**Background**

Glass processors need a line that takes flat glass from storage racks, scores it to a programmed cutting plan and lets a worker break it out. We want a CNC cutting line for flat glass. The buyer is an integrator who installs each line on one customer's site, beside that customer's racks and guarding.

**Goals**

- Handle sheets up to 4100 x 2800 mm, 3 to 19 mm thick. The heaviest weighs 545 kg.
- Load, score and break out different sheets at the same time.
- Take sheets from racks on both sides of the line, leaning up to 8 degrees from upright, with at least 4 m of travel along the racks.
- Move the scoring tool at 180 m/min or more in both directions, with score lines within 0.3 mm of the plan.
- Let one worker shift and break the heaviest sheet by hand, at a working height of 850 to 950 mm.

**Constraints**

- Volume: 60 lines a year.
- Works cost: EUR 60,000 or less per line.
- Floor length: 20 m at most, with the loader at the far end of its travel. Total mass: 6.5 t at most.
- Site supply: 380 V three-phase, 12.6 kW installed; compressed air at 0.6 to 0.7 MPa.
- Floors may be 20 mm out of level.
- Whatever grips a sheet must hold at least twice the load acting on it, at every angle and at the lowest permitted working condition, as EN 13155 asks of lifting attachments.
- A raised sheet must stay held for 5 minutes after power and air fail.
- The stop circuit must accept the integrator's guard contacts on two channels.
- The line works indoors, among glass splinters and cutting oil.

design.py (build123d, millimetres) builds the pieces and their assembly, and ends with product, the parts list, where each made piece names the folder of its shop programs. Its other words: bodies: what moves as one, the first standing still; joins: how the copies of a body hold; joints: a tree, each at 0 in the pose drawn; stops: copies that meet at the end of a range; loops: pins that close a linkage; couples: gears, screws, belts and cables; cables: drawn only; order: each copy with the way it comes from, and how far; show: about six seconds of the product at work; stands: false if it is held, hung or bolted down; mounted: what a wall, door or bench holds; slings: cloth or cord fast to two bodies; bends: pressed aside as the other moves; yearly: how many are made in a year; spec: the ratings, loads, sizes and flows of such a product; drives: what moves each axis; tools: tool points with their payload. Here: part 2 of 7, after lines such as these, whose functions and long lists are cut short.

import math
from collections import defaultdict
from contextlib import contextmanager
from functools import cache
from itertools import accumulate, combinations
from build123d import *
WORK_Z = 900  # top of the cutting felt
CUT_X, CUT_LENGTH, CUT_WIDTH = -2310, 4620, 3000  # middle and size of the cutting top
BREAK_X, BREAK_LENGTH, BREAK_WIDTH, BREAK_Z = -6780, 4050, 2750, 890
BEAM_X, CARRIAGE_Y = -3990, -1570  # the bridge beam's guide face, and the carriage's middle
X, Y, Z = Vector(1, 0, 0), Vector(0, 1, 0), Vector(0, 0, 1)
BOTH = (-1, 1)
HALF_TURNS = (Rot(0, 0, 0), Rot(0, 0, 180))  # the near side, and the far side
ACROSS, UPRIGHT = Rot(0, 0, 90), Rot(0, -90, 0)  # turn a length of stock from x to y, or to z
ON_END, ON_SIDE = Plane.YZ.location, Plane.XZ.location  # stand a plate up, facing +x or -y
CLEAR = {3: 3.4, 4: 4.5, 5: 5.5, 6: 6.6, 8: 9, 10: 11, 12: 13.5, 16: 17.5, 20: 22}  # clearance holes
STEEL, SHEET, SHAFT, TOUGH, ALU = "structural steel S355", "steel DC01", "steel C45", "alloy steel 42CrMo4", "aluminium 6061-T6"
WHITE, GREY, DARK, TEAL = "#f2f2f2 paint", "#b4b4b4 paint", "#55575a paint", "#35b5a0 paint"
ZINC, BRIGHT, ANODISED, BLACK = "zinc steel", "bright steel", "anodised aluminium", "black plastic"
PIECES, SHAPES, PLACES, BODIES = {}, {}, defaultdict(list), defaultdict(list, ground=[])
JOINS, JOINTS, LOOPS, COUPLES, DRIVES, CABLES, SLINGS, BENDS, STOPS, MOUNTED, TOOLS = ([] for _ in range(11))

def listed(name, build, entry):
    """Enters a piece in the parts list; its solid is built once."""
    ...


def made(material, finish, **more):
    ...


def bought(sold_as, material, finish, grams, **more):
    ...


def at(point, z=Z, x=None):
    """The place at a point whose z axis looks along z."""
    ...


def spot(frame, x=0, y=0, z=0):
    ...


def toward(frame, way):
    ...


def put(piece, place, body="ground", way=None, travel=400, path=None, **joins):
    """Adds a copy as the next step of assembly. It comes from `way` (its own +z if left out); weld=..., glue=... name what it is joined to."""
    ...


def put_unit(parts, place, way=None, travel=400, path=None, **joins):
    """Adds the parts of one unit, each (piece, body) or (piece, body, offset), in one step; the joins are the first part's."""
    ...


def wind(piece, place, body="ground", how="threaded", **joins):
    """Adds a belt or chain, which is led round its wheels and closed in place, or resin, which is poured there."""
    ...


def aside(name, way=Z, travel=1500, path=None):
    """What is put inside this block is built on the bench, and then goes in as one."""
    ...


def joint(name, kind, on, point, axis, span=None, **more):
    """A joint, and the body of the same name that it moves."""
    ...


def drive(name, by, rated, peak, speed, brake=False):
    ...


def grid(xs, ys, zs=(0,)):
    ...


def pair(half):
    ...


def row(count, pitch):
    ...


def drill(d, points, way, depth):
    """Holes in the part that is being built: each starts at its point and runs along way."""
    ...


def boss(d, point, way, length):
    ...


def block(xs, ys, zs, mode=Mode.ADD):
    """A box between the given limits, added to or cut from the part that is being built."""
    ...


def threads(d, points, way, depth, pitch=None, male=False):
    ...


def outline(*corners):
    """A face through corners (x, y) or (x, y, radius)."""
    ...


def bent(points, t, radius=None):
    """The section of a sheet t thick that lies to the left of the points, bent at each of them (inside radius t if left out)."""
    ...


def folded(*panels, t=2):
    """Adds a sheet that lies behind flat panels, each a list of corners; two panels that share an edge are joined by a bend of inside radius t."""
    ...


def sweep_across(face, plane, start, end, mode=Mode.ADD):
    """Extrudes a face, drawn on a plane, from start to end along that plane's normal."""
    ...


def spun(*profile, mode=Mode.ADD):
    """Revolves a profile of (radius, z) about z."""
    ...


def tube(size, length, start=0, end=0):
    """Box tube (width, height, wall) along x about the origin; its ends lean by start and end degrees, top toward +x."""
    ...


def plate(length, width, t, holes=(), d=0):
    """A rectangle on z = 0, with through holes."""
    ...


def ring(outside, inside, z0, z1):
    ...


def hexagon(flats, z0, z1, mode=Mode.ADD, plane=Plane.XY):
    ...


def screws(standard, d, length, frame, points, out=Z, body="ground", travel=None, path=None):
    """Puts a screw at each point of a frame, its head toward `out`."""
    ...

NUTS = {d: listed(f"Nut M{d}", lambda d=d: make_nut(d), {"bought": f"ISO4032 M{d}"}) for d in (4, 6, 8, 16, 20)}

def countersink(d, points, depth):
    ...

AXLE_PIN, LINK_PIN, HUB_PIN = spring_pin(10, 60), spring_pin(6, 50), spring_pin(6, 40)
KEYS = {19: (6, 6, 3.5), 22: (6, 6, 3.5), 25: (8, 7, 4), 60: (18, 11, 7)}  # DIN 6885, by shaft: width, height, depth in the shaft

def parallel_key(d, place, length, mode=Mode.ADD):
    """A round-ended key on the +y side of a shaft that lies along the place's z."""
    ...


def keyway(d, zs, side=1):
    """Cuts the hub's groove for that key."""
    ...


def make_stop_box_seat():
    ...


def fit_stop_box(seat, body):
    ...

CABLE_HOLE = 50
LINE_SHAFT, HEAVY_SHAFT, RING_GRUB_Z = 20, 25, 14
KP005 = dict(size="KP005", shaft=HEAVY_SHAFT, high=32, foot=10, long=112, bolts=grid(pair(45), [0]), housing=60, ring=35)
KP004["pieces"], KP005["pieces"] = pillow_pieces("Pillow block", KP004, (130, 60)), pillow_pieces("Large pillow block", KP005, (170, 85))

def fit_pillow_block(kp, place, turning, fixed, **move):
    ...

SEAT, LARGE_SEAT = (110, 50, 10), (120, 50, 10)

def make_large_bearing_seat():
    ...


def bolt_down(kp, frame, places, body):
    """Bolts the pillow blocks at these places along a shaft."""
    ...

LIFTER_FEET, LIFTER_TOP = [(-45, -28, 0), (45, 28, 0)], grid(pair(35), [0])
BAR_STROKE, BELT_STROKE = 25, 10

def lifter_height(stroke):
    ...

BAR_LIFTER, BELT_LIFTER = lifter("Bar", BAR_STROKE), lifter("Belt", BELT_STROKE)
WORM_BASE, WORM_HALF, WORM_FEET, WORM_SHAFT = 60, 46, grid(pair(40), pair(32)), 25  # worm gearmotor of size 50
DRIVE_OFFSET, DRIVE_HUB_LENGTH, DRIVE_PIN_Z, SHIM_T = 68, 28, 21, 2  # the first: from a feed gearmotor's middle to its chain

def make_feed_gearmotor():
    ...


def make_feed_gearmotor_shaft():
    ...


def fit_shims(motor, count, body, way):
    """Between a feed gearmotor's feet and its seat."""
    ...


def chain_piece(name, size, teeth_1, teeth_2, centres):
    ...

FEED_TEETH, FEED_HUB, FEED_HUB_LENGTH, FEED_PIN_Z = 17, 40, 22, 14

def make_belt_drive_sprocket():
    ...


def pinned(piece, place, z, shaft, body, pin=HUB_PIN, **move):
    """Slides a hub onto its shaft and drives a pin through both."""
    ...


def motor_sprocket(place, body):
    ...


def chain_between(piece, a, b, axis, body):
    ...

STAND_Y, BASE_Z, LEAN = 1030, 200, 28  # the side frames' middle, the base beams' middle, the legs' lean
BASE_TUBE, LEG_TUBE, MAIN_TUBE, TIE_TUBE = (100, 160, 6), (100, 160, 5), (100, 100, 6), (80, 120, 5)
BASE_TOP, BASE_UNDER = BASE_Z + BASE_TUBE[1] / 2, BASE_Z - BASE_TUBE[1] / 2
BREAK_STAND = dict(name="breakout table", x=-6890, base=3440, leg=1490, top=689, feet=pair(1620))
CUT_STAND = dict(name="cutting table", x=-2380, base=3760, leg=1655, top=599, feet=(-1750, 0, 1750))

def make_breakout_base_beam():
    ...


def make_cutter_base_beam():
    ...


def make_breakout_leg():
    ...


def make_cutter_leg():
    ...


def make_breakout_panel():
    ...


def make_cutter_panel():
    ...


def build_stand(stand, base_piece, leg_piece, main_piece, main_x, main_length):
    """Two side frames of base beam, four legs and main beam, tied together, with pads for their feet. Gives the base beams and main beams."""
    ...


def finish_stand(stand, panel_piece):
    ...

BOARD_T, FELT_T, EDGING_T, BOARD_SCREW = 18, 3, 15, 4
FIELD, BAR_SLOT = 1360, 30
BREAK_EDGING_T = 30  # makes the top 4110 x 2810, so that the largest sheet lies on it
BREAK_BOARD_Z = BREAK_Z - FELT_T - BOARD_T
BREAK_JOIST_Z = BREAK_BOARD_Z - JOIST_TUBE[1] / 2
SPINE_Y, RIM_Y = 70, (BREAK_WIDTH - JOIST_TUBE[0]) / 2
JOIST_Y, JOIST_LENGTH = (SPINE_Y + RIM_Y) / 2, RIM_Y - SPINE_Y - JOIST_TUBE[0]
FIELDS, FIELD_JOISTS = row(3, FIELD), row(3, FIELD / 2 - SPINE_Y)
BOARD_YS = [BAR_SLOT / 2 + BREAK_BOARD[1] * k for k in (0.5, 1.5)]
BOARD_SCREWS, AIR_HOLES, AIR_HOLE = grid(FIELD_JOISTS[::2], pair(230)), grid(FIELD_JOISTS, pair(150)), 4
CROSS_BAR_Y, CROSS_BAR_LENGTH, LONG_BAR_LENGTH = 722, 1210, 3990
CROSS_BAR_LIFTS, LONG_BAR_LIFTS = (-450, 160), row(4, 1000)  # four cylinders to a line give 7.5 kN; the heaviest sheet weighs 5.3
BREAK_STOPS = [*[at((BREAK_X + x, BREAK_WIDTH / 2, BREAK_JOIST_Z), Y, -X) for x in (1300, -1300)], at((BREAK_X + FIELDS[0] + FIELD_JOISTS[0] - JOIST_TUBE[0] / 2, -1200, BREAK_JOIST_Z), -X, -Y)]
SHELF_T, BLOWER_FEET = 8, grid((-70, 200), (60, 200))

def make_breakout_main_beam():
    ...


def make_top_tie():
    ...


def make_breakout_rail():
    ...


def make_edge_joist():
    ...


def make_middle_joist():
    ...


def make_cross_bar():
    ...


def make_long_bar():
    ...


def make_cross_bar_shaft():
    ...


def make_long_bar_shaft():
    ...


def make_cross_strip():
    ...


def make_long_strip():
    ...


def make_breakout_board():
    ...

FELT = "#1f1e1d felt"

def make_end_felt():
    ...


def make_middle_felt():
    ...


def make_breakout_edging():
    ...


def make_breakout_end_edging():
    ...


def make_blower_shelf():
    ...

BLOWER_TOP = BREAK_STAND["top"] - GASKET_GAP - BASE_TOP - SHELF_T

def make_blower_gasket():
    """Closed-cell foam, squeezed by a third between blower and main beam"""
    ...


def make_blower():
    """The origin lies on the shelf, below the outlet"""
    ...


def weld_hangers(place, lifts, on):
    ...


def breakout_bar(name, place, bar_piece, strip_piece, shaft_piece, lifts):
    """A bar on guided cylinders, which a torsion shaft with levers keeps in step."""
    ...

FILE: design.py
def build_breakout_table():
    bases, mains = build_stand(BREAK_STAND, make_breakout_base_beam, make_breakout_leg, make_breakout_main_beam, BREAK_X, BREAK_LENGTH)
    halves = [Pos(BREAK_X) * turn for turn in HALF_TURNS[::-1]]  # each looks outward along its +y: near, far
    ties = [put(make_top_tie, Pos(BREAK_X + x, 0, BREAK_STAND["top"] + MAIN_TUBE[1] / 2) * ACROSS, weld=mains) for x in (-1700, 250, 1700)]
    spines, bars = [], []
    for half, main, side in zip(halves, mains, ("near", "far")):
        spines.append(put(make_breakout_rail, half * Pos(0, SPINE_Y, BREAK_JOIST_Z), weld=ties))
        joists = {f + j: put(make_edge_joist if j else make_middle_joist, half * Pos(f + j, JOIST_Y, BREAK_JOIST_Z) * ACROSS, weld=[main, spines[-1]]) for j in FIELD_JOISTS for f in FIELDS}
        rim = put(make_breakout_rail, half * Pos(0, RIM_Y, BREAK_JOIST_Z), weld=joists.values())
        for place in BREAK_STOPS[:2] if side == "far" else BREAK_STOPS[2:]:
            put(make_stop_box_seat, place, travel=30, weld=rim if side == "far" else joists[max(joists)])
        for x in pair(FIELD / 2):
            place = half * Pos(x, CROSS_BAR_Y) * ACROSS
            weld_hangers(place, CROSS_BAR_LIFTS, [joists[x + d] for d in pair(SPINE_Y)])
            bars.append((f"{side} {'first' if place.position.X > BREAK_X else 'second'} cross bar", place))
    weld_hangers(Pos(BREAK_X), LONG_BAR_LIFTS, spines)
    shelves = [Pos(BREAK_X) * turn * Pos(0, -STAND_Y, BASE_TOP) for turn in HALF_TURNS]
    for shelf, base in zip(shelves, bases):
        put(make_blower_shelf, shelf, way=toward(shelf, Y), weld=base)
    for k, shelf in enumerate(shelves, 1):
        with aside(f"blower {k}", toward(shelf, Y), 400):
            blower = put(make_blower, shelf * Pos(0, 0, SHELF_T))
            put(make_blower_gasket, shelf * Pos(0, 0, SHELF_T + BLOWER_TOP), travel=30, glue=blower)
        screws("ISO4017", 8, 16, shelf * Pos(0, 0, SHELF_T + 8), BLOWER_FEET)
    finish_stand(BREAK_STAND, make_breakout_panel)
    for place in BREAK_STOPS:
        fit_stop_box(place, "ground")
    breakout_bar("long bar", Pos(BREAK_X), make_long_bar, make_long_strip, make_long_bar_shaft, LONG_BAR_LIFTS)
    for name, place in bars:
        breakout_bar(name, place, make_cross_bar, make_cross_strip, make_cross_bar_shaft, CROSS_BAR_LIFTS)
    for half in halves:
        boards = {}
        for y in BOARD_YS:
            for f in FIELDS:
                boards[f, y] = put(make_breakout_board, half * Pos(f, y, BREAK_BOARD_Z))
            screws("ISO10642", BOARD_SCREW, 25, half * Pos(0, y, BREAK_Z - FELT_T), [(f + x, v, 0) for f in FIELDS for x, v, _ in BOARD_SCREWS])
        for k, (f, piece) in enumerate(zip(FIELDS, (make_end_felt, make_middle_felt, make_end_felt))):
            put(piece, half * Pos(f, 0, BREAK_Z - FELT_T / 2) * Rot(0, 180 * (k == 2), 0), way=Z, glue=[boards[f, y] for y in BOARD_YS])
        for s in BOTH:
            put(make_breakout_edging, half * Pos(s * BREAK_LENGTH / 4, (BREAK_WIDTH + BREAK_EDGING_T) / 2, BREAK_BOARD_Z), glue=[boards[f, BOARD_YS[1]] for f in (0, s * FIELD)])
            put(make_breakout_end_edging, half * Pos(s * (BREAK_LENGTH + BREAK_EDGING_T) / 2, (sum(BOARD_YS) + BREAK_EDGING_T) / 2, BREAK_BOARD_Z) * ACROSS, glue=[boards[s * FIELD, y] for y in BOARD_YS])


# ================================================================ Cutting table
BELT_PITCH, BELT_SLOT, BELT_WIDTH, BELT_T = 610, 50, 32, 4.5
BELT_YS, STRIP_YS, STRIP_WIDTH = row(4, BELT_PITCH), row(5, BELT_PITCH), BELT_PITCH - BELT_SLOT
CUT_BOARD_Z = WORK_Z - FELT_T - BOARD_T
CUT_SCREWS = grid(row(3, 850), pair(242.5))
GIRDER, GIRDER_Y = (25, 180), STRIP_YS[-1] + CUT_SCREWS[1][1]  # section and middle of the flats that carry rails and racks
GIRDER_FACE, GIRDER_Z = GIRDER_Y + GIRDER[0] / 2, CUT_BOARD_Z - GIRDER[1] / 2
STRINGER_TUBE, CROSS_TUBE = (40, 100, 4), (60, 80, 5)
BED_X, SHAFT_SPAN, PULLEY, PULLEY_WIDTH = -2355, 4290, 95, 42  # the middle between the belts' pulleys; these across the roots of their teeth
BED_JOISTS, STRINGER_LENGTH, CUT_MAIN_LENGTH = row(7, 670), 4170, 4090
BED_Z = CUT_BOARD_Z - STRINGER_TUBE[1]  # top of the joists
BELT_SHAFT_Z, BELT_BEARINGS, STUB_TUBE, STUB_LENGTH = 846, (-1030, -790, -190, 190, 680, 790, 1030), (50, 25, 3), 215
LIFT_XS, LIFT_Y, LIFT_TUBE, RUNNER_TUBE = pair(1140), 850, (40, 80, 3), (40, 40, 2)
LIFT_Z = CUT_STAND["top"] + lifter_height(BELT_STROKE)
RUNNER_TOP, LIFT_POST_T, POST_BOLTS = BELT_SHAFT_Z + PULLEY / 2 - 3, 8, grid([-17], (25, 60))  # the bolts: outward from the belt's middle, and up the lift beam
X_RAIL_LENGTH, X_RAIL_Z, X_RAIL_HOLES = 4610, 735, row(57, 80)
X_RAIL_SCREWS = [X_RAIL_HOLES[0], *X_RAIL_HOLES[1::2], X_RAIL_HOLES[-1]]  # caps close every second hole
X_RACK_Z, X_RACK_SCREWS, RACK = 847, row(24, 190), 24
BELT_DRIVE_Y, BELT_DRIVE_DROP, BELT_SHIMS = 740, 233, 3  # the chain's plane, and the gearmotor below the drive shaft: 66 links
TAIL_X, TAKE_UP, TAKE_UP_T, TAKE_UP_EAR, DRAW_Y = BED_X + SHAFT_SPAN / 2, 15, 6, 60, 61  # the idlers, their way to either side; the draw bolts, from an idler's middle
TAKE_UP_Y = BELT_PITCH / 2 - CUT_SCREWS[1][1] - STRINGER_TUBE[0] / 2  # from a belt's middle to the stringers
END_TUBE, RAMP, RAMP_SCREWS = (40, 60, 4), (120, 80, 10), pair(180)  # the ramp: length, depth, nose
END_RAIL_Z = CUT_BOARD_Z - END_TUBE[1] / 2


def board_screw_xs(origin):
    return [CUT_X - origin + half + x for half in pair(CUT_LENGTH / 4) for x in sorted({x for x, _, _ in CUT_SCREWS})]


@made(STEEL, GREY)
def make_cutter_main_beam():
    return tube(MAIN_TUBE, CUT_MAIN_LENGTH)


@made(STEEL, GREY)
def make_cutter_joist():
    return tube(CROSS_TUBE, 2 * GIRDER_Y - GIRDER[0])


@made(STEEL, GREY)
def make_stringer():
    with BuildPart() as part:
        add(tube(STRINGER_TUBE, STRINGER_LENGTH))
        drill(BOARD_SCREW, grid(board_screw_xs(BED_X), [0], [STRINGER_TUBE[1] / 2]), -Z, STRINGER_TUBE[2])
    return part.part


@made(STEEL, "#cfcfcf paint")
def make_guide_girder():
    """Its holes are drilled after welding. No mill here is long enough for the seats of rail and rack, so these are cast on it in resin"""
    with BuildPart() as part:
        Box(CUT_LENGTH, *GIRDER)
        drill(8, grid(X_RAIL_SCREWS, [-GIRDER[0] / 2], [X_RAIL_Z - GIRDER_Z]), Y, GIRDER[0])
        drill(6, grid(X_RACK_SCREWS, [-GIRDER[0] / 2], [X_RACK_Z + 3 - GIRDER_Z]), Y, GIRDER[0])
        drill(BOARD_SCREW, grid(board_screw_xs(CUT_X), [0], [GIRDER[1] / 2]), -Z, 12)
    return part.part


@made(STEEL, GREY)
def make_bearing_stub():
    return tube(STUB_TUBE, STUB_LENGTH)


@made(STEEL, GREY)
def make_cylinder_seat():
    """Welded under a main beam"""
    with BuildPart() as part:
        block(pair(50), (-90, STAND_Y - LIFT_Y + 30), (-SEAT[2], 0))
        drill(CLEAR[10], [(-y, x, 0) for x, y, _ in LIFTER_FEET], -Z, SEAT[2])
    return part.part


@made(STEEL, DARK)
def make_lift_beam():
    half, wall = LIFT_TUBE[1] / 2, LIFT_TUBE[2]
    holes = [s * LIFT_Y + x for s in BOTH for x, _, _ in LIFTER_TOP]
    with BuildPart() as part:
        add(tube(LIFT_TUBE, 2 * LIFT_Y + 170))
        drill(CLEAR[8], grid(holes, [0], [-half]), Z, wall)
        drill(14, grid(holes, [0], [half]), -Z, wall)
        for s, d in zip(BOTH, (CLEAR[8], 14)):  # the posts' screws clamp one wall; they and their key pass the other
            drill(d, [(y, s * LIFT_TUBE[0] / 2, z - half) for y, z in post_bolts()], -Y * s, wall)
    return part.part


def post_bolts():
    return [(y + v * math.copysign(1, y), z) for y in BELT_YS for v, z, _ in POST_BOLTS]


@made(STEEL, DARK)
def make_lift_post():
    """Welded under a runner, it reaches round the belt's lower run and is bolted to a lift beam"""
    side, top = RUNNER_TUBE[0] / 2, RUNNER_TOP - RUNNER_TUBE[1] - LIFT_Z
    with BuildPart() as part:
        extrude(outline((-side - 20, 10), (5, 10), (5, 74), (-side, 90), (-side, top - 32), (side, top - 10), (side, top), (-side - 20, top, 10)), LIFT_POST_T / 2, both=True)
        drill(8, [(x, y, -LIFT_POST_T) for x, y, _ in POST_BOLTS], Z, 2 * LIFT_POST_T)
    return part.part


@made(STEEL, DARK)
def make_belt_runner():
    """Its top is masked and stays bare. The belts' faced teeth slide on it with a friction of 0.2: 55 N m at the pulleys under the heaviest sheet"""
    return tube(RUNNER_TUBE, SHAFT_SPAN - 200)


PULLEY_HUB, PULLEY_PIN_Z, PULLEY_FLANGE, IDLER_RACE = 50, PULLEY_WIDTH / 2 + 9, 106, 42


@made(SHAFT, BRIGHT)
def make_belt_shaft():
    """Has a bearing on each side of every pulley and of the sprocket: its pin holes see 60 MPa of bending at most"""
    with BuildPart() as part:
        Cylinder(HEAVY_SHAFT / 2, 2 * BELT_BEARINGS[-1] + 50)
        drill(6, grid([-HEAVY_SHAFT], [0], [*[z + PULLEY_PIN_Z for z in BELT_YS], DRIVE_PIN_Z - BELT_DRIVE_Y]), X, 2 * HEAVY_SHAFT)
    return part.part


def flanged_rim(bore):
    half, lane = PULLEY_WIDTH / 2, BELT_WIDTH / 2 + 2.5
    side = [(bore / 2, half), (PULLEY_FLANGE / 2, half), (PULLEY_FLANGE / 2, lane), (PULLEY / 2, lane)]
    spun(*side, *[(r, -z) for r, z in side[::-1]])


@bought("timing pulley T10, 32 teeth, flanged, for belt 32, bore 25, cross drilled 6", "aluminium", ANODISED, 880)
def make_belt_pulley():
    """Drawn to the roots of its teeth, as the belt is to their tips"""
    with BuildPart() as part:
        flanged_rim(HEAVY_SHAFT)
        add(ring(PULLEY_HUB, HEAVY_SHAFT, 0, PULLEY_WIDTH / 2 + 18))
        drill(6, [(-PULLEY_HUB, 0, PULLEY_PIN_Z)], X, 2 * PULLEY_HUB)
    return part.part


IDLER = "flanged idler pulley 95 for belt 32, on two sealed bearings 6004, with spacer sleeve, bore 20"


@bought(IDLER, "aluminium", ANODISED, 680)
def make_belt_idler():
    with BuildPart() as part:
        flanged_rim(IDLER_RACE + 0.1)
    return part.part


@bought(IDLER, "bearing steel 100Cr6", BRIGHT, 230)
def make_belt_idler_sleeve():
    with BuildPart() as part:
        add(ring(IDLER_RACE, LINE_SHAFT + 0.02, *pair(PULLEY_WIDTH / 2)))
        add(ring(28, LINE_SHAFT + 0.02, *pair(TAKE_UP_Y - TAKE_UP_T - 0.5)))
    return part.part


@made(SHAFT, BRIGHT)
def make_idler_pin():
    """A bolt draws on each end, to tension and to steer the belt"""
    with BuildPart() as part:
        Cylinder(LINE_SHAFT / 2, 2 * DRAW_Y + 24)
        drill(8, grid([LINE_SHAFT], [0], pair(DRAW_Y)), -X, 2 * LINE_SHAFT)
    return part.part


@made(STEEL, GREY)
def make_take_up_cheek():
    """Welded to a stringer's end. The idler's middle is the origin; its pin slides in the slot, and the ear takes the draw bolt and its lock nut"""
    inside = TAKE_UP_Y - TAKE_UP_T
    with BuildPart() as part:
        sweep_across(bent([(-140, inside), (TAKE_UP_EAR, inside), (TAKE_UP_EAR, DRAW_Y + 18)], TAKE_UP_T, 10), Plane.XY, -28, 28)
        with BuildSketch() as slot:
            SlotCenterToCenter(2 * TAKE_UP, LINE_SHAFT + 0.3)
        sweep_across(slot.sketch, Plane.XZ, -TAKE_UP_Y, -inside, Mode.SUBTRACT)
        drill(CLEAR[8], [(TAKE_UP_EAR, DRAW_Y, 0)], -X, TAKE_UP_T)
    return part.part


@bought("timing belt T10, polyurethane with steel cords, 32 wide, 890 teeth, faced with polyamide fabric, closed by a pin joint", "TPU", "#35b5a0 plastic", 1400, flexible=True)
def make_conveyor_belt():
    """Drawn up to 250 N a run; it then pulls 300 N on ten teeth that bear 1600."""
    with BuildPart() as part:
        with BuildSketch():
            SlotCenterToCenter(SHAFT_SPAN, PULLEY + 2 * BELT_T)
            SlotCenterToCenter(SHAFT_SPAN, PULLEY, mode=Mode.SUBTRACT)
        extrude(amount=BELT_WIDTH / 2, both=True)
    return part.part


BELT_CHAIN = chain_piece("Belt drive chain", "06B-3", FEED_TEETH, FEED_TEETH, BELT_DRIVE_DROP)
MOTOR_SEAT_T = BED_Z - CROSS_TUBE[1] - (BELT_SHAFT_Z - BELT_DRIVE_DROP + WORM_BASE + BELT_SHIMS * SHIM_T)


@made(STEEL, GREY)
def make_belt_motor_seat():
    """The gearmotor hangs under it, and it under the first joist"""
    with BuildPart() as part:
        block((-60, SHAFT_SPAN / 2 + BED_JOISTS[0] + 40), pair(50), (0, MOTOR_SEAT_T))
        drill(CLEAR[8], WORM_FEET, Z, MOTOR_SEAT_T)
    return part.part


@made("MDF", "MDF")
def make_cutter_board():
    with BuildPart() as part:
        add(plate(CUT_LENGTH / 2, STRIP_WIDTH, BOARD_T))
        countersink(BOARD_SCREW, [(x, y, BOARD_T) for x, y, _ in CUT_SCREWS], BOARD_T)
    return part.part


@made("felt", FELT)
def make_cutter_felt():
    return plate(CUT_LENGTH / 2, STRIP_WIDTH, FELT_T)  # two lengths to a strip, for the laser's table


@made("beech", WHITE)
def make_side_edging():
    return plate(CUT_LENGTH / 2, EDGING_T, BOARD_T + FELT_T)


@made("beech", WHITE)
def make_end_edging():
    return plate(STRIP_WIDTH, EDGING_T, BOARD_T + FELT_T)


@made(STEEL, GREY)
def make_end_rail():
    """Ties the girders' ends together, and carries the boards' ends and the ramps."""
    with BuildPart() as part:
        add(tube(END_TUBE, 2 * GIRDER_Y - GIRDER[0]))
        for s, d in zip(BOTH, (CLEAR[8], 14)):  # the wider holes are for screw and key
            drill(d, grid([y + v for y in STRIP_YS for v in RAMP_SCREWS], [s * END_TUBE[0] / 2]), -Y * s, END_TUBE[2])
    return part.part


@made("HDPE", "#4a4b4e plastic")
def make_lead_in_ramp():
    """Lifts the hanging corners of a sheet from the loader's wheels onto the table. Its back is y = 0, the felt z = 0"""
    long, deep, nose = RAMP
    with BuildPart() as part:
        sweep_across(outline((0, 0), (0, -deep), (long, -deep), (long, nose - deep)), Plane.YZ, *pair(STRIP_WIDTH / 2))
        drill(8, grid(RAMP_SCREWS, [0], [END_RAIL_Z - WORK_Z]), Y, 36)
    return part.part


BELT_SHAFT = at((BED_X - SHAFT_SPAN / 2, 0, BELT_SHAFT_Z), -Y)
BELT_MOTOR = Pos(BELT_SHAFT.position + Y * (BELT_DRIVE_Y + DRIVE_OFFSET) - Z * BELT_DRIVE_DROP) * Rot(180, 0, 0)
LIFT_SEATS = [Pos(BED_X + x, 0, CUT_STAND["top"]) * turn * Pos(0, LIFT_Y) for turn in HALF_TURNS[::-1] for x in LIFT_XS]


def weld_cutting_frame():
    """All that is welded to the cutting table, before it is painted. Gives the two girders."""
    bases, mains = build_stand(CUT_STAND, make_cutter_base_beam, make_cutter_leg, make_cutter_main_beam, BED_X, CUT_MAIN_LENGTH)
    joists = [put(make_cutter_joist, Pos(BED_X + x, 0, BED_Z - CROSS_TUBE[1] / 2) * ACROSS, weld=mains) for x in BED_JOISTS]
    girders = [put(make_guide_girder, Pos(CUT_X, s * GIRDER_Y, GIRDER_Z), weld=joists) for s in BOTH]
    stubs = [put(make_bearing_stub, Pos(BELT_SHAFT.position.X + (STUB_LENGTH - LARGE_SEAT[0]) / 2, y, BED_Z + STUB_TUBE[1] / 2), weld=joists[0]) for y in BELT_BEARINGS]
    for y, stub in zip(BELT_BEARINGS, stubs):
        put(make_large_bearing_seat, Pos(BELT_SHAFT.position.X, y, BED_Z + STUB_TUBE[1]), weld=stub)
    put(make_belt_motor_seat, Pos(BELT_MOTOR.position + Z * (WORM_BASE + BELT_SHIMS * SHIM_T)), way=-X, weld=joists[0])
    for k, seat in enumerate(LIFT_SEATS):
        put(make_cylinder_seat, seat, way=-Z, travel=100, weld=mains[k // 2])
    stringers = {(y, s): put(make_stringer, Pos(BED_X, y + s * (TAKE_UP_Y + STRINGER_TUBE[0] / 2), BED_Z + STRINGER_TUBE[1] / 2), weld=joists) for y in BELT_YS for s in BOTH}
    for (y, s), stringer in stringers.items():
        put(make_take_up_cheek, Pos(TAIL_X, y, BELT_SHAFT_Z) * Rot(180 * (s < 0), 0, 0), way=Z, weld=stringer)
    put(make_end_rail, Pos(CUT_X + CUT_LENGTH / 2 + EDGING_T - END_TUBE[0] / 2, 0, END_RAIL_Z) * ACROSS, weld=girders)
    weld_bridge_stops(girders)
    weld_trough(bases[1])
    return girders

def build_belts():
    """Four toothed belts from one shaft, each round its own idler; tubes under their upper runs raise them out of the slots."""
    name = joint("belts", "hinge", "ground", BELT_SHAFT.position, Y)
    lift = joint("belt lift", "slide", "ground", (BED_X, 0, LIFT_Z), Z, (0, BELT_STROKE))
    for seat in LIFT_SEATS:
        parts = put_unit(zip(BELT_LIFTER, ("ground", lift)), seat * ACROSS, path=[Z * 5, -toward(seat, Y) * 300, -Z * 200])
        screws("ISO4762", 10, 25, seat * ACROSS * Pos(0, 0, -SEAT[2]), LIFTER_FEET, -Z)
    drive(lift, parts, 7480, 8720, 30)  # the four cylinders together
    for x in LIFT_XS:
        put(make_lift_beam, Pos(BED_X + x, 0, LIFT_Z + LIFT_TUBE[1] / 2) * ACROSS, lift, path=[Z * 5, -X * math.copysign(230, x), -Z * 300, -Y * 2600])
    screws("ISO4762", 8, 16, Pos(BED_X, 0, LIFT_Z + LIFT_TUBE[2]), [(x, s * LIFT_Y + y, 0) for x in LIFT_XS for s in BOTH for y, _, _ in LIFTER_TOP], Z, lift, 90)
    runners = []
    for k, y in enumerate(BELT_YS, 1):
        with aside(f"belt runner {k}", Z, 400):
            runners.append(put(make_belt_runner, Pos(BED_X, y, RUNNER_TOP - RUNNER_TUBE[1] / 2), lift))
            for x in LIFT_XS:
                put(make_lift_post, Pos(BED_X + x + (LIFT_TUBE[0] + LIFT_POST_T) / 2, y, LIFT_Z) * HALF_TURNS[y < 0] * ON_END, lift, -Z, 200, weld=runners[-1])
    screws("ISO4762", 8, 12, Pos(BED_X + LIFT_TUBE[0] / 2 - LIFT_TUBE[2], 0, LIFT_Z), [(x, y, z) for x in LIFT_XS for y, z in post_bolts()], -X, lift, path=[-X * 95, -Z * 280])

    pulleys = {}
    with aside("belts shaft"):
        shaft = put(make_belt_shaft, BELT_SHAFT, name)
        for y in sorted([*BELT_YS, *BELT_BEARINGS, BELT_DRIVE_Y], key=abs):
            place, out = BELT_SHAFT * Pos(0, 0, -y), dict(way=Y * math.copysign(1, y), travel=1000)
            if y in BELT_YS:
                pulleys[y] = pinned(make_belt_pulley, place, PULLEY_PIN_Z, shaft, name, LINK_PIN, **out)
            elif y in BELT_BEARINGS:
                fit_pillow_block(KP005, place, name, "ground", **out)
            else:
                driven = pinned(make_belt_drive_sprocket, place, DRIVE_PIN_Z, shaft, name, **out)
    bolt_down(KP005, BELT_SHAFT, [-y for y in BELT_BEARINGS], "ground")
    rotor = joint("belt motor", "hinge", "ground", BELT_MOTOR.position, Y)
    fit_shims(BELT_MOTOR, BELT_SHIMS, "ground", -X)
    parts = put_unit([(make_feed_gearmotor, "ground"), (make_feed_gearmotor_shaft, rotor)], BELT_MOTOR, -X)
    screws("ISO4017", 8, 40, BELT_MOTOR * Pos(0, 0, -WORM_BASE - BELT_SHIMS * SHIM_T - MOTOR_SEAT_T), WORM_FEET, -Z, path=[Z * 45, -X * 300])
    below = BELT_MOTOR.position - Y * DRIVE_OFFSET
    driver = motor_sprocket(at(below, -Y, -Z), rotor)
    COUPLES.append(dict(follows=rotor, drive=name, between=[driver, driven], belt=chain_between(BELT_CHAIN, below, below + Z * BELT_DRIVE_DROP, Y, "ground")))
    drive(name, parts, 62, 93, 840)
    for k, (y, runner) in enumerate(zip(BELT_YS, runners), 1):
        place = at((TAIL_X, y, BELT_SHAFT_Z), -Y)
        tail = joint(f"belt idler {k}", "hinge", "ground", place.position, Y)
        idler = put_unit([(make_belt_idler_sleeve, "ground"), (make_belt_idler, tail)], place, Z, 200)[1]
        put(make_idler_pin, place, travel=160)
        for z in pair(DRAW_Y):
            put(NUTS[8], place * at((TAKE_UP_EAR - TAKE_UP_T, 0, z), -X), path=[-X * 5, -Z * 200])
        screws("ISO4017", 8, 80, place, grid([TAKE_UP_EAR], [0], pair(DRAW_Y)), X, path=[X * 85, -Z * 200])
        belt = wind(make_conveyor_belt, at((BED_X, y, BELT_SHAFT_Z), -Y))
        COUPLES.append(dict(follows=tail, drive=name, between=[idler, pulleys[y]], belt=belt))
        BENDS.append([belt, runner])


def build_cutting_table():
    """Gives the two girders."""
    girders = weld_cutting_frame()
    build_belts()
    finish_stand(CUT_STAND, make_cutter_panel)
    end = Pos(CUT_X + CUT_LENGTH / 2 + EDGING_T)
    for y in STRIP_YS:
        put(make_lead_in_ramp, end * Pos(0, y, WORK_Z) * Rot(0, 0, -90), way=X)
    screws("ISO4762", 8, 30, end, grid([-END_TUBE[2]], [y + v for y in STRIP_YS for v in RAMP_SCREWS], [END_RAIL_Z]), -X, travel=75)
    for s in BOTH:
        half = Pos(CUT_X + s * CUT_LENGTH / 4)
        boards = [put(make_cutter_board, half * Pos(0, y, CUT_BOARD_Z)) for y in STRIP_YS]
        screws("ISO10642", BOARD_SCREW, 25, half * Pos(0, 0, WORK_Z - FELT_T), [(x, y + v, 0) for y in STRIP_YS for x, v, _ in CUT_SCREWS])
        for y, board in zip(STRIP_YS, boards):
            put(make_cutter_felt, half * Pos(0, y, WORK_Z - FELT_T), glue=board)
        for side, board in zip(BOTH, (boards[0], boards[-1])):
            put(make_side_edging, half * Pos(0, side * (CUT_WIDTH + EDGING_T) / 2, CUT_BOARD_Z), glue=board)
        for y, board in zip(STRIP_YS, boards):
            put(make_end_edging, half * Pos(s * (CUT_LENGTH / 2 + EDGING_T) / 2, y, CUT_BOARD_Z) * ACROSS, glue=board)
    return girders


# ================================================================ Bridge, carriage and cutting head
# Profile rails: rail width and height, counterbore and its depth, screw; block height, width and length, hole pattern, thread and its depth
X_GUIDE = dict(size=30, w=28, h=26, head=14, sink=12, screw=8, top=45, wide=60, long=98, holes=grid(pair(20), pair(20)), thread=8, deep=12)
Y_GUIDE = dict(size=20, w=20, h=17.5, head=9.5, sink=8.5, screw=5, top=30, wide=44, long=78, holes=grid(pair(18), pair(16)), thread=5, deep=8)
Z_GUIDE = dict(size=15, w=15, h=15, head=7.5, sink=5, screw=4, top=24, wide=47, long=61, holes=grid(pair(15), pair(19)), thread=5, deep=8)
Y_RAIL_Y, Y_RAIL_Z, Y_RAIL_LENGTH, Y_RAIL_HOLES = -10, 1020, 3520, row(59, 60)
Y_RAIL_SCREWS = Y_RAIL_HOLES[1::2]  # caps close every second hole
Z_RAIL_Z, Z_RAIL_LENGTH, Z_RAIL_HOLES = 1027, 140, row(3, 60)
RESIN_T = 3
X_FACE, Y_FACE = GIRDER_FACE + RESIN_T, BEAM_X - RESIN_T  # the seats of rails and racks


def rail_section(guide, play=0.0):
    half, high = guide["w"] / 2 + play, guide["h"]
    side = [(half, -play), (half, 0.4 * high + play), (half - 0.14 * guide["w"], 0.55 * high), (half - 0.14 * guide["w"], 0.62 * high), (half, 0.77 * high - play), (half, high + play)]
    return outline(*side, *[(-y, z) for y, z in side[::-1]])


def guide_rail(guide, length, holes):
    with BuildPart() as part:
        sweep_across(rail_section(guide), Plane.YZ, -length / 2, length / 2)
        with Locations(*grid(holes, [0], [guide["h"]])):
            CounterBoreHole(CLEAR[guide["screw"]] / 2, guide["head"] / 2, guide["sink"], guide["h"])
    return part.part


def guide_block(guide):
    half, gap = guide["long"] / 2, guide["h"] / 4
    with BuildPart() as part:
        block(pair(0.74 * half), pair(guide["wide"] / 2), (gap, guide["top"]))
        block(pair(half), pair(guide["wide"] / 2 - 1), (gap, guide["top"] - 1))  # end caps with wipers
        sweep_across(rail_section(guide, 0.05), Plane.YZ, -half, half, Mode.SUBTRACT)
        drill(guide["thread"], [(x, y, guide["top"]) for x, y, _ in guide["holes"]], -Z, guide["deep"])
    return part.part


def guide_pieces(name, guide, length, holes):
    sold_as = f"profile rail and carriage {guide['size']}, {length} long"
    taps = threads(guide["thread"], [(x, y, guide["top"]) for x, y, _ in guide["holes"]], -Z, guide["deep"])
    per_metre, each = {30: (4.5, 880), 20: (2.2, 330), 15: (1.45, 220)}[guide["size"]]
    return (listed(f"{name} rail", lambda: guide_rail(guide, length, holes), dict(bought=sold_as, material="bearing steel", finish="#aab3cc steel", grams=round(per_metre * length))),
            listed(f"{name} guide block", lambda: guide_block(guide), dict(bought=sold_as, material="bearing steel", finish="ground steel", grams=each, threads=taps)))


X_RAIL, X_BLOCK = guide_pieces("Bridge", X_GUIDE, X_RAIL_LENGTH, X_RAIL_HOLES)
Y_RAIL, Y_BLOCK = guide_pieces("Carriage", Y_GUIDE, Y_RAIL_LENGTH, Y_RAIL_HOLES)
Z_RAIL, Z_BLOCK = guide_pieces("Head", Z_GUIDE, Z_RAIL_LENGTH, Z_RAIL_HOLES)


def fit_guide(guide, rail, block_piece, frame, blocks, holes, length, on, body):
    put_unit([(rail, on), *[(block_piece, body, Pos(x)) for x in blocks]], frame)
    screws("ISO4762", guide["screw"], length, frame, grid(holes, [0], [guide["h"] - guide["sink"]]), Z, on, length + 15)


RACK_PITCH_LINE, RACK_SINK = 13, 7  # from the screws' line; depth of their counterbores
X_PINION, Y_PINION = 200 / math.pi, 44  # pitch diameters: 30 helical teeth, and 22 straight ones, of module 2
X_RACK_SET, Y_RACK_SET = "helical rack and pinion set, module 2, 24 x 24, 30 teeth", "rack and pinion set, module 2, 24 x 24, 22 teeth"
Y_RACK_Z, Y_RACK_SCREWS = 1100, row(15, 240)


def side_rack(length, holes):
    """It lies on z = 0, drawn to its pitch line on the +y side."""
    with BuildPart() as part:
        block(pair(length / 2), (-9, RACK_PITCH_LINE), (0, RACK))
        with Locations(*grid(holes, [0], [RACK])):
            CounterBoreHole(CLEAR[6] / 2, 5.5, RACK_SINK, RACK)
    return part.part


def pinion(d, width, bore, hub, length):
    """Drawn to its pitch circle, from z = 0 to width; the hub lies below, with a keyway along y and a set screw along x."""
    with BuildPart() as part:
        spun((bore / 2, -length), (hub / 2, -length), (hub / 2, 0), (d / 2 - 1, 0), (d / 2, 1), (d / 2, width - 1), (d / 2 - 1, width), (bore / 2, width))
        keyway(bore, (-length, width))
        drill(6, [(0, 0, -length / 2)], X, hub / 2)
    return part.part


def pinion_piece(name, sold_as, grams, d, width, bore, hub, length):
    piece = listed(name, lambda: pinion(d, width, bore, hub, length), dict(bought=sold_as, material="hardened steel", finish="grey steel", grams=grams, threads=threads(6, [(hub / 2, 0, -length / 2)], -X, (hub - bore) / 2)))
    piece.screw = (hub - bore) // 2, [(hub / 2, 0, -length / 2)]
    return piece


def fit_pinion(piece, place, body):
    copy = put(piece, place, body, travel=60)
    screws("ISO4026", 6, piece.screw[0], place, piece.screw[1], X, body)
    return copy


@bought(X_RACK_SET, "hardened steel", "#70768a steel", 18600)
def make_bridge_rack():
    return side_rack(X_RAIL_LENGTH, X_RACK_SCREWS)


@bought(Y_RACK_SET, "hardened steel", "grey steel", 14200)
def make_carriage_rack():
    return side_rack(Y_RAIL_LENGTH, Y_RACK_SCREWS)


def resin_seat(name, length, ys, holes, screw):
    """Cast on the bare steel against a ground straight edge, which is set true by laser: straight and parallel to 0.05. It covers no more than what stands on it"""
    def seat():
        with BuildPart() as part:
            block(pair(length / 2), ys, (-RESIN_T, 0))
            drill(CLEAR[screw], grid(holes, [0]), -Z, RESIN_T)
        return part.part
    return listed(name, seat, dict(bought="steel-filled epoxy casting resin for guideway seats, 150 MPa", material="epoxy resin", finish="#9a9ca0 plastic", grams=round(0.0022 * length * (ys[1] - ys[0]) * RESIN_T)))


X_RAIL_SEAT = resin_seat("Bridge rail seat", X_RAIL_LENGTH, pair(X_GUIDE["w"] / 2), X_RAIL_SCREWS, X_GUIDE["screw"])
X_RACK_SEAT = resin_seat("Bridge rack seat", X_RAIL_LENGTH, (-9, RACK_PITCH_LINE), X_RACK_SCREWS, 6)
Y_RAIL_SEAT = resin_seat("Carriage rail seat", Y_RAIL_LENGTH, pair(Y_GUIDE["w"] / 2), Y_RAIL_SCREWS, Y_GUIDE["screw"])
Y_RACK_SEAT = resin_seat("Carriage rack seat", Y_RAIL_LENGTH, (-9, RACK_PITCH_LINE), Y_RACK_SCREWS, 6)
# Each rack is set from its rail with a gauge, in the play of its screws, for a backlash of 0.05.
BRIDGE_PINION = pinion_piece("Bridge pinion", X_RACK_SET, 600, X_PINION, 22, 22, 42, 14)
CARRIAGE_PINION = pinion_piece("Carriage pinion", Y_RACK_SET, 270, Y_PINION, 22, 19, 35, 12)


def servo_case(frame, start, length, bolt=0, hole=0):
    """Adds a servo motor below z = start: flange, stator with relieved corners, encoder cap and two sockets on its +y side."""
    half, flange = frame / 2, frame / 10
    block(pair(half), pair(half), (start - flange, start))
    cut = 0.5 * half
    sweep_across(outline(*[(sx * x, sy * y) for sx, sy, way in ((1, 1, 1), (-1, 1, -1), (-1, -1, 1), (1, -1, -1)) for x, y in ((half, half - 1.2 * cut), (half - 1.2 * cut, half))[::way]]), Plane.XY, start - 0.78 * length, start - flange)
    boss(0.85 * frame, (0, 0, start - length), Z, 0.22 * length)
    for z in (0.65, 0.88):
        boss(0.14 * frame + 4, (0, 0, start - z * length), Y, half + 8)
    if bolt:
        drill(hole, grid(pair(bolt), pair(bolt), [start]), -Z, flange)
        drill(1.8 * hole, grid(pair(bolt), pair(bolt), [start - flange]), -Z, length)


def servo(frame, length, pilot, bolt, hole, shaft):
    with BuildPart() as part:
        servo_case(frame, 0, length, bolt, hole)
        boss(pilot, (0, 0, 0), Z, 2.5)
        drill(shaft + 0.1, [(0, 0, 2.5)], -Z, 0.7 * length)
    return part.part


def servo_shaft(d, inside, outside):
    """The larger ones come with their key, the small one with a flat."""
    with BuildPart() as part:
        boss(d, (0, 0, -inside), Z, inside + outside)
        if d in KEYS:
            parallel_key(d, Pos(0, 0, outside - 18), 32)
        else:
            block((d / 2 - SHAFT_FLAT, d), pair(d), (outside - 18, outside), Mode.SUBTRACT)
    return part.part


# The encoders keep their count without power, so the bridge's two ends come back to the square that was set once.
X_SERVO = "servo motor 100 flange, 1 kW, 3000 rpm, 3.2 N m, with spring-applied brake 5 N m and multi-turn absolute encoder"
X_MOTOR, ANGLE_MOTOR, ANGLE_AXIS, X_FLANGE = X_SERVO + ", with planetary gearbox 3:1", X_SERVO + ", with right-angle gearbox 3:1", (-66, 0, -72), 8
Y_MOTOR = "servo motor 80 flange, 750 W, 3000 rpm, 2.4 N m, with spring-applied brake 3 N m and multi-turn absolute encoder, with right-angle gearbox 2:1"
SWIVEL_MOTOR = "servo motor 40 flange, 100 W, 3000 rpm, 0.32 N m, 17-bit absolute encoder, shaft with flat"
X_PILOT, X_MOTOR_BOLTS, Y_PILOT, Y_MOTOR_BOLTS, SWIVEL_PILOT, SWIVEL_BOLT, SHAFT_FLAT = 80, grid(pair(38), pair(38)), 70, grid(pair(31.8), pair(31.8)), 30, 16.25, 0.5
X_CASE, Y_CASE = (100, 162), (80, 155)  # flange and length, with the brake
NEAR_CASE_AT, FAR_CASE_AT, Y_CASE_AT = Pos(0, 0, -66), at(ANGLE_AXIS, X, Z), at((55, 0, -100), -X, Z)


def geared_servo(case, place, side, head, pilot, bolts, shaft):
    """A square gearbox, `head` deep, on its output flange at z = 0, and the motor at a place on it"""
    with BuildPart() as motor:
        boss(side - 2, (0, 0, 0), Z, 46)
        servo_case(case[0], 0, case[1])
    with BuildPart() as part:
        block(pair(side / 2), pair(side / 2), (-head, 0))
        with Locations(place):
            add(motor.part)
        drill(18, [(x, y, -X_FLANGE) for x, y, _ in bolts], -Z, head - X_FLANGE)
        boss(pilot - 0.05, (0, 0, 0), Z, 5)
        drill(shaft + 0.1, [(0, 0, 5)], -Z, 60)
        drill(CLEAR[6], bolts, -Z, X_FLANGE)
    return part.part


def motor_socket(name, case, place):
    return spot(PLACES[name][0] * place, 0, case[0] / 2 + 8, -0.65 * case[1])


@bought(X_MOTOR, "steel and aluminium", "#2a2a2c paint", 8200)
def make_near_bridge_motor():
    return geared_servo(X_CASE, NEAR_CASE_AT, 92, 20, X_PILOT, X_MOTOR_BOLTS, 22)


@bought(X_MOTOR, "steel", BRIGHT, 350)
def make_near_bridge_motor_shaft():
    return servo_shaft(22, 54, 63)


@bought(ANGLE_MOTOR, "steel and aluminium", "#2a2a2c paint", 10200)
def make_far_bridge_motor():
    """It lies along the table, under the beam, where the bridge has no cover."""
    return geared_servo(X_CASE, FAR_CASE_AT, 92, 120, X_PILOT, X_MOTOR_BOLTS, 22)


@bought(ANGLE_MOTOR, "steel", BRIGHT, 350)
def make_far_bridge_motor_shaft():
    return servo_shaft(22, 54, 63)


BRIDGE_MOTORS = ((make_near_bridge_motor, make_near_bridge_motor_shaft), (make_far_bridge_motor, make_far_bridge_motor_shaft))


@bought(Y_MOTOR, "steel and aluminium", "#2a2a2c paint", 6400)
def make_carriage_motor():
    """It lies along the beam, inside the hood. Through the gearbox the carriage has twelve times its inertia."""
    return geared_servo(Y_CASE, Y_CASE_AT, 80, 140, Y_PILOT, Y_MOTOR_BOLTS, 19)


@bought(Y_MOTOR, "steel", BRIGHT, 215)
def make_carriage_motor_shaft():
    return servo_shaft(19, 54, 40)


@bought(SWIVEL_MOTOR, "steel and aluminium", "#2a2a2c paint", 450)
def make_swivel_motor():
    return servo(40, 92, SWIVEL_PILOT - 0.05, SWIVEL_BOLT, CLEAR[3], 8)


@bought(SWIVEL_MOTOR, "steel", BRIGHT, 34)
def make_swivel_motor_shaft():
    return servo_shaft(8, 60, 26)


def barrel_sensor(nose):
    """An M12 x 1 barrel; its lock nut bears on z = 0 and its face looks along -z."""
    with BuildPart() as part:
        boss(12, (0, 0, -nose), Z, nose + 18)
        hexagon(17, 0, 4)
    return part.part


@bought("inductive proximity switch M12 x 1, long, range 4, 24 V, two wires, with lock nut", "brass", "chrome", 35, threads=threads(12, [(0, 0, 0)], -Z, 43, 1, True))
def make_long_switch():
    return barrel_sensor(43)


@bought("inductive proximity switch M12 x 1, short, range 4, 24 V, two wires, with lock nut", "brass", "chrome", 25, threads=threads(12, [(0, 0, 0)], -Z, 20, 1, True))
def make_short_switch():
    return barrel_sensor(20)


@bought("photoelectric glass sensor M12 x 1, 24 V, two wires, with lock nut", "brass", BLACK, 25, threads=threads(12, [(0, 0, 0)], -Z, 20, 1, True))
def make_glass_sensor():
    return barrel_sensor(20)


STOP_T, STOP_GAP, LIMIT_CAM = 15, 5, (40, 16, 22)  # the plates that hold the shock absorbers; from a range's end to their buttons


def shock_absorber(name, d, stroke, length, joules, grams):
    """Its ring nut bears on z = 0, its thread lies below, its button looks along +z"""
    reach, body = length - STOP_T, length - STOP_T - stroke - 8

    def build():
        with BuildPart() as part:
            spun((0, -STOP_T), (d / 2, -STOP_T), (d / 2, 0), (d / 2 + 3.5, 0), (d / 2 + 3.5, 7), (d / 2, 7), (d / 2, body), (0.15 * d, body), (0.15 * d, reach - 8), (0.38 * d, reach - 8), (0.38 * d, reach, 2), (0, reach))
        return part.part
    sold_as = f"hydraulic safety shock absorber M{d} x 1.5, stroke {stroke}, {joules} J, 4 m/s, with ring nut"
    piece = listed(name, build, dict(bought=sold_as, material="steel", finish="blackened steel", grams=grams, threads=threads(d, [(0, 0, 0)], -Z, STOP_T, 1.5, True)))
    piece.d, piece.reach = d, reach
    return piece


# At full speed, with the drives still pushing, each end of the bridge brings 620 J and the carriage 135 J.
BRIDGE_ABSORBER, CARRIAGE_ABSORBER = shock_absorber("Bridge shock absorber", 33, 50, 189, 900, 640), shock_absorber("Carriage shock absorber", 25, 25, 143, 190, 280)


@made(STEEL, "#cfcfcf paint")
def make_limit_cam():
    return plate(*LIMIT_CAM)  # trips a limit switch


# Every lead and hose in a cable chain is of a PUR chain grade, rated for a moving bend radius of 7.5 diameters, and is tied at the chain's ends
CHAIN_HIGH, CHAIN_WIDE, CHAIN_WALL, CHAIN_END = 30, 76, 1.5, 50


def chain_screws(run):
    return grid([run - CHAIN_END / 2], pair(24))


def cable_chain(radius, lower, upper, mount):
    """Its bend lies about the y axis; the fixed run reaches along +x below it, the moving run above. Its links are drawn as one"""
    outer, inner = radius + CHAIN_HIGH / 2, radius - CHAIN_HIGH / 2

    def band(outside, inside):
        with BuildSketch() as face:
            Circle(outside)
            Circle(inside, mode=Mode.SUBTRACT)
            split(bisect_by=Plane.YZ, keep=Keep.BOTTOM)
            for s, run in ((-1, lower), (1, upper)):
                with Locations((run / 2, s * (outside + inside) / 2)):
                    Rectangle(run, outside - inside)
        return face.sketch

    with BuildPart() as part:
        sweep_across(band(outer, inner), Plane.XZ, -CHAIN_WIDE / 2, CHAIN_WIDE / 2)
        sweep_across(band(outer - CHAIN_WALL, inner + CHAIN_WALL), Plane.XZ, CHAIN_WALL - CHAIN_WIDE / 2, CHAIN_WIDE / 2 - CHAIN_WALL, Mode.SUBTRACT)
        links = round(math.pi * radius / 26)
        with Locations(*[Rot(0, k * 180 / links, 0) * Pos(0, 0, -outer) for k in range(links + 1)]):
            Box(8, CHAIN_WIDE - 2 * CHAIN_WALL, 2 * CHAIN_WALL + 2, mode=Mode.SUBTRACT)  # gaps between the cross bars
        for s, run, z in ((-1, lower, -radius), (mount, upper, radius)):
            block((run - CHAIN_END, run), pair(CHAIN_WIDE / 2 - CHAIN_WALL), (z - s * CHAIN_HIGH / 2, z), Mode.SUBTRACT)
            drill(CLEAR[5], [(x, y, z + s * CHAIN_HIGH / 2) for x, y, _ in chain_screws(run)], -Z * s, CHAIN_WALL)
    return part.part


def cable_chain_piece(name, radius, lower, upper, mount=1):
    """Its moving end hangs under a bracket (mount 1) or lies on a seat (-1)."""
    length = round(lower + upper + math.pi * radius, -1)
    piece = listed(name, lambda: cable_chain(radius, lower, upper, mount), dict(bought=f"band-type cable chain 30 x 76, bend radius R{radius}, {length:.0f} long", material="PA6", finish=BLACK, grams=round(0.35 * length), flexible=True))
    piece.radius, piece.lower, piece.upper, piece.mount = radius, lower, upper, mount
    return piece


def fit_cable_chain(piece, place, fixed, moving, way):
    """Each end is screwed down from inside."""
    floor = CHAIN_HIGH / 2 - CHAIN_WALL
    SLINGS.append([put(piece, place, fixed, way), fixed, moving])
    screws("ISO7380", 5, 10, place * Pos(0, 0, -piece.radius - floor), chain_screws(piece.lower), Z, fixed, 40)
    screws("ISO7380", 5, 8 if piece.mount > 0 else 10, place * Pos(0, 0, piece.radius + piece.mount * floor), chain_screws(piece.upper), -Z * piece.mount, moving, 40)


# ---- Trucks and beam
TRUCK_X, TRUCK_T, TRUCK_HALF, TRUCK_BLOCKS = -3830, 20, 210, pair(90)
TRUCK_Y, AXIS_Z, TRUCK_UNDER = X_FACE + X_GUIDE["top"], 805, -110  # the trucks' inner faces; the pinions' height; from there to the trucks' lower edge
BRIDGE_RANGE = (-590, 3630)  # the tool passes each end of the longest sheet by 60
STRIKER_T, STRIKER_HALF, STRIKER_BOLTS, ABSORBER_Y = 25, 21, (-180, -140, 140, 180), 1415
ABSORBER_Z = AXIS_Z + TRUCK_UNDER - STRIKER_T / 2 - 1
BEAM_TUBE, BEAM_LENGTH, BEAM_Z = (100, 180, 6), 3630, 1025
BEAM_UNDER, BEAM_TOP, BEAM_BACK = BEAM_Z - BEAM_TUBE[1] / 2, BEAM_Z + BEAM_TUBE[1] / 2, BEAM_X + BEAM_TUBE[0]
TRAY_WIDE, TRAY_TOP, TRAY_T = 130, 1080, 2
LUG_T, LUG_FOOT, LUG_HOLES = 12, ((BEAM_X - TRUCK_X, 80), 76), grid((-130, -60, 60), [95])  # on a truck, x runs along the line and y up from the pinion
TRUCK_SCREWS = [(b + x, X_RAIL_Z - AXIS_Z + y, 0) for b in TRUCK_BLOCKS for x, y, _ in X_GUIDE["holes"]]
COVER_SCREWS, SWITCH_HOLES, HANGER_SCREWS = grid(pair(200), (5, -70)), grid(pair(130), [-5]), grid(pair(25), [-98])
COVER_HALF, COVER_DEEP, COVER_WALL = 185, 233, 2  # on the cover, z points outward from the truck
COVER_LOW, COVER_SHOULDER, COVER_TOP, COVER_CHIN, COVER_CHEEK, NECK_HALF, NECK_START = -148, 55, 122, 30, 150, 170, 16
COVER_VENT = ((0.75, 0.1), (0.4, 0.15), (0.2, 0.45), (0.55, 0.4))  # a diamond in each facet: its corners, as shares of the facet's two long edges
X_CHAIN_Y, X_CHAIN_BEND, TROUGH = 1600, -4150, (1250, 100, 40)
X_CHAIN = cable_chain_piece("Table cable chain", 175, 1900, 365)
X_CHAIN_TOP = BASE_TOP + TRAY_T + 2 * X_CHAIN.radius + CHAIN_HIGH
Y_CHAIN, Y_CHAIN_X, Y_CHAIN_BEND = cable_chain_piece("Bridge cable chain", 75, 1900, 150, -1), BEAM_BACK + 4 + CHAIN_WIDE / 2, -1745
Y_CHAIN_TOP = TRAY_TOP + 2 * Y_CHAIN.radius + CHAIN_HIGH


@made(ALU, ANODISED)
def make_truck_plate():
    """z = 0 is the face on the guide blocks"""
    with BuildPart() as part:
        extrude(outline((-TRUCK_HALF, TRUCK_UNDER, 8), (TRUCK_HALF, TRUCK_UNDER, 8), (TRUCK_HALF, 20), (165, 115, 8), (-165, 115, 8), (-TRUCK_HALF, 20)), TRUCK_T)
        drill(X_PILOT, [(0, 0, 0)], Z, TRUCK_T)
        drill(6, X_MOTOR_BOLTS, Z, TRUCK_T)
        drill(10, sorted({(s * x, y, 0) for s in BOTH for x, y, _ in LUG_HOLES}), Z, TRUCK_T)
        drill(5, COVER_SCREWS + HANGER_SCREWS, Z, TRUCK_T)
        drill(12, SWITCH_HOLES, Z, TRUCK_T)
        drill(10, grid(STRIKER_BOLTS, [TRUCK_UNDER], [TRUCK_T / 2]), Y, 26)
        countersink(8, [(x, y, TRUCK_T) for x, y, _ in TRUCK_SCREWS], TRUCK_T)
    return part.part


@made(SHEET, WHITE)
def make_cover_front():
    front, under, shoulder = COVER_DEEP + COVER_WALL, COVER_LOW - COVER_WALL, COVER_SHOULDER + COVER_WALL
    face = [(COVER_CHIN, under, front), (COVER_HALF, COVER_SHOULDER, front), (COVER_HALF, shoulder, front), (NECK_HALF, shoulder, front), (NECK_HALF, COVER_TOP, front)]
    floor = [(COVER_HALF, under, 0), (COVER_HALF, under, COVER_CHEEK), (COVER_CHIN, under, front)]
    with BuildPart() as part:
        folded(*[half + [(-x, y, z) for x, y, z in half[::-1]] for half in (face, floor)])
    return part.part


@made(SHEET, WHITE)
def make_right_cover_side():
    x, foot = COVER_HALF, (-105, 20)
    a, b, c = (x, COVER_SHOULDER - 12, COVER_DEEP), (COVER_CHIN + 5, COVER_LOW, COVER_DEEP), (x, COVER_LOW, COVER_CHEEK)
    root = [(x, y, COVER_WALL) for y in foot]
    side = [a, c, (x, COVER_LOW, COVER_WALL), *root, (x, COVER_SHOULDER, COVER_WALL), (x, COVER_SHOULDER, COVER_DEEP)]
    with BuildPart() as part:
        folded(side, [a, b, c], [*root[::-1], *[(TRUCK_HALF, y, COVER_WALL) for y in foot]])
        drill(CLEAR[5], COVER_SCREWS, Z, COVER_WALL)
        vent = Face(Wire.make_polygon([Vector(a) + (Vector(b) - a) * u + (Vector(c) - a) * v for u, v in COVER_VENT]))
        extrude(vent, 2 * COVER_WALL, both=True, mode=Mode.SUBTRACT)
    return part.part


@made(SHEET, WHITE)
def make_left_cover_side():
    with BuildPart() as part:
        add(mirror(make_right_cover_side(), Plane.YZ, mode=Mode.PRIVATE))
    return part.part


@made(SHEET, WHITE)
def make_cover_neck():
    shoulder, half = COVER_SHOULDER + COVER_WALL, (COVER_DEEP - NECK_START) / 2
    with BuildPart() as part:
        sweep_across(bent([(COVER_HALF, shoulder), (NECK_HALF, shoulder), (NECK_HALF, COVER_TOP), (85, COVER_TOP)], COVER_WALL), Plane.XY, -half, half)
    return part.part


@made(STEEL, WHITE)
def make_end_stop():
    """Closes a girder's end; x counts outward from the shock absorber, which lies under the table, and y up."""
    inside, outside = GIRDER_FACE - GIRDER[0] - ABSORBER_Y, X_FACE + X_GUIDE["h"] - ABSORBER_Y
    under, top = CUT_BOARD_Z - GIRDER[1] - ABSORBER_Z, CUT_BOARD_Z - ABSORBER_Z
    with BuildPart() as part:
        extrude(outline((outside, under), (outside, top), (inside, top), (inside, 75), (-28, 25, 20), (-28, -28, 20), (25, -28, 20), (inside + GIRDER[0], under)), STOP_T / 2, both=True)
        drill(BRIDGE_ABSORBER.d, [(0, 0, -STOP_T)], Z, 2 * STOP_T)
    return part.part


@made(STEEL, ZINC)
def make_truck_striker():
    """Bolted under a truck, it reaches under the girder to the shock absorbers, which push with 15 kN"""
    tip = ABSORBER_Y - TRUCK_Y - 18
    side = [(STRIKER_HALF, tip, 4), (STRIKER_HALF, tip + 40), (60, -10), (200, -10, 4), (200, TRUCK_T, 4)]
    with BuildPart() as part:
        extrude(outline(*side, *[(-c[0], *c[1:]) for c in side[::-1]]), -STRIKER_T)
        drill(CLEAR[10], grid(STRIKER_BOLTS, [TRUCK_T / 2]), -Z, STRIKER_T)
    return part.part


Y_ABSORBER_AT, Y_STRIKER, Y_STRIKER_BOLTS = (17, 955), (90, 25, 25), grid(pair(32), [0])  # the first: out from the beam, and height


@made(STEEL, WHITE)
def make_carriage_stop():
    """Stands on the beam and holds a shock absorber"""
    with BuildPart() as part:
        extrude(outline((0, -20), (36, -20, 8), (36, 20, 8), (0, 20)), STOP_T / 2, both=True)
        drill(CARRIAGE_ABSORBER.d, [(Y_ABSORBER_AT[0], 0, -STOP_T)], Z, 2 * STOP_T)
    return part.part


@made(STEEL, ZINC)
def make_carriage_striker():
    return plate(*Y_STRIKER, Y_STRIKER_BOLTS, 8)  # on the back of the carriage plate


@made(STEEL, WHITE)
def make_bridge_beam():
    """Its holes are drilled after welding, and the seats of rail and rack cast on it in resin."""
    face, wall = BEAM_TUBE[0] / 2, BEAM_TUBE[2]
    with BuildPart() as part:
        add(tube(BEAM_TUBE, BEAM_LENGTH))
        drill(5, grid([Y_RAIL_Y + y for y in Y_RAIL_SCREWS], [face], [Y_RAIL_Z - BEAM_Z]), -Y, wall)
        drill(6, grid([Y_RAIL_Y + y for y in Y_RACK_SCREWS], [face], [Y_RACK_Z - BEAM_Z]), -Y, wall)
    return part.part

@made(STEEL, WHITE)
def make_beam_lug():
    with BuildPart() as part:
        block(LUG_FOOT[0], (LUG_FOOT[1], BEAM_UNDER - AXIS_Z), pair(LUG_T / 2))
        drill(CLEAR[10], [(x, y, -LUG_T) for x, y, _ in LUG_HOLES], Z, 2 * LUG_T)
    return part.part


@made(SHEET, ZINC)
def make_lug_shim():
    """Between truck and lug. It is ground or doubled to the gap that is measured there, so that the beam does not strain the guide blocks"""
    with BuildPart() as part:
        block(LUG_FOOT[0], (LUG_FOOT[1], 114), pair(SHIM_T / 2))
        drill(CLEAR[10], [(x, y, -SHIM_T) for x, y, _ in LUG_HOLES], Z, 2 * SHIM_T)
    return part.part


TRAY_OUTLET, TRAY_INLET = Y_CHAIN_BEND + Y_CHAIN.lower + 90, (1555, 1725)


def bridge_tray(s):
    """A duct on the beam's back, on which the cable chain lies; x = 0 is the beam. It is bent in two lengths"""
    with BuildPart() as part:
        sweep_across(bent([(0, BEAM_UNDER), (TRAY_WIDE, BEAM_UNDER), (TRAY_WIDE, TRAY_TOP), (0, TRAY_TOP)], TRAY_T), Plane.XZ, 0, -s * BEAM_LENGTH / 2)
        block((20, TRAY_WIDE - 12), [s * y for y in TRAY_INLET], (BEAM_UNDER, BEAM_UNDER + TRAY_T), Mode.SUBTRACT)
    return part.part


@made(SHEET, WHITE)
def make_near_bridge_tray():
    return bridge_tray(-1)


@made(SHEET, WHITE)
def make_far_bridge_tray():
    middle = Y_CHAIN_X - BEAM_BACK
    with BuildPart() as part:
        add(bridge_tray(1))
        drill(CLEAR[5], [(middle + v, Y_CHAIN_BEND + y, TRAY_TOP) for y, v, _ in chain_screws(Y_CHAIN.lower)], -Z, TRAY_T)
        drill(CABLE_HOLE, [(middle + 5, TRAY_OUTLET, TRAY_TOP)], -Z, TRAY_T)
    return part.part


@made(STEEL, WHITE)
def make_bridge_end_plate():
    back, end = BEAM_TUBE[0], BEAM_TUBE[0] + TRAY_WIDE
    with BuildPart() as part:
        extrude(outline((0, BEAM_UNDER), (end, BEAM_UNDER, 4), (end, TRAY_TOP, 4), (back, TRAY_TOP), (back, BEAM_TOP, 4), (0, BEAM_TOP, 4)), 2, both=True)
    return part.part


def trough(start, end):
    """The chain's fixed end is at x = 0"""
    _, wide, high = TROUGH
    with BuildPart() as part:
        sweep_across(bent([(-wide / 2, high), (-wide / 2, 0), (wide / 2, 0), (wide / 2, high)], TRAY_T), Plane.YZ, start, end)
        drill(CLEAR[5], chain_screws(0), Z, TRAY_T)
    return part.part


@made(SHEET, GREY)
def make_chain_trough():
    return trough(CHAIN_END / 2 - TROUGH[0], CHAIN_END / 2)


ANCHOR_T, CHAIN_HANGER_T = 8, 6
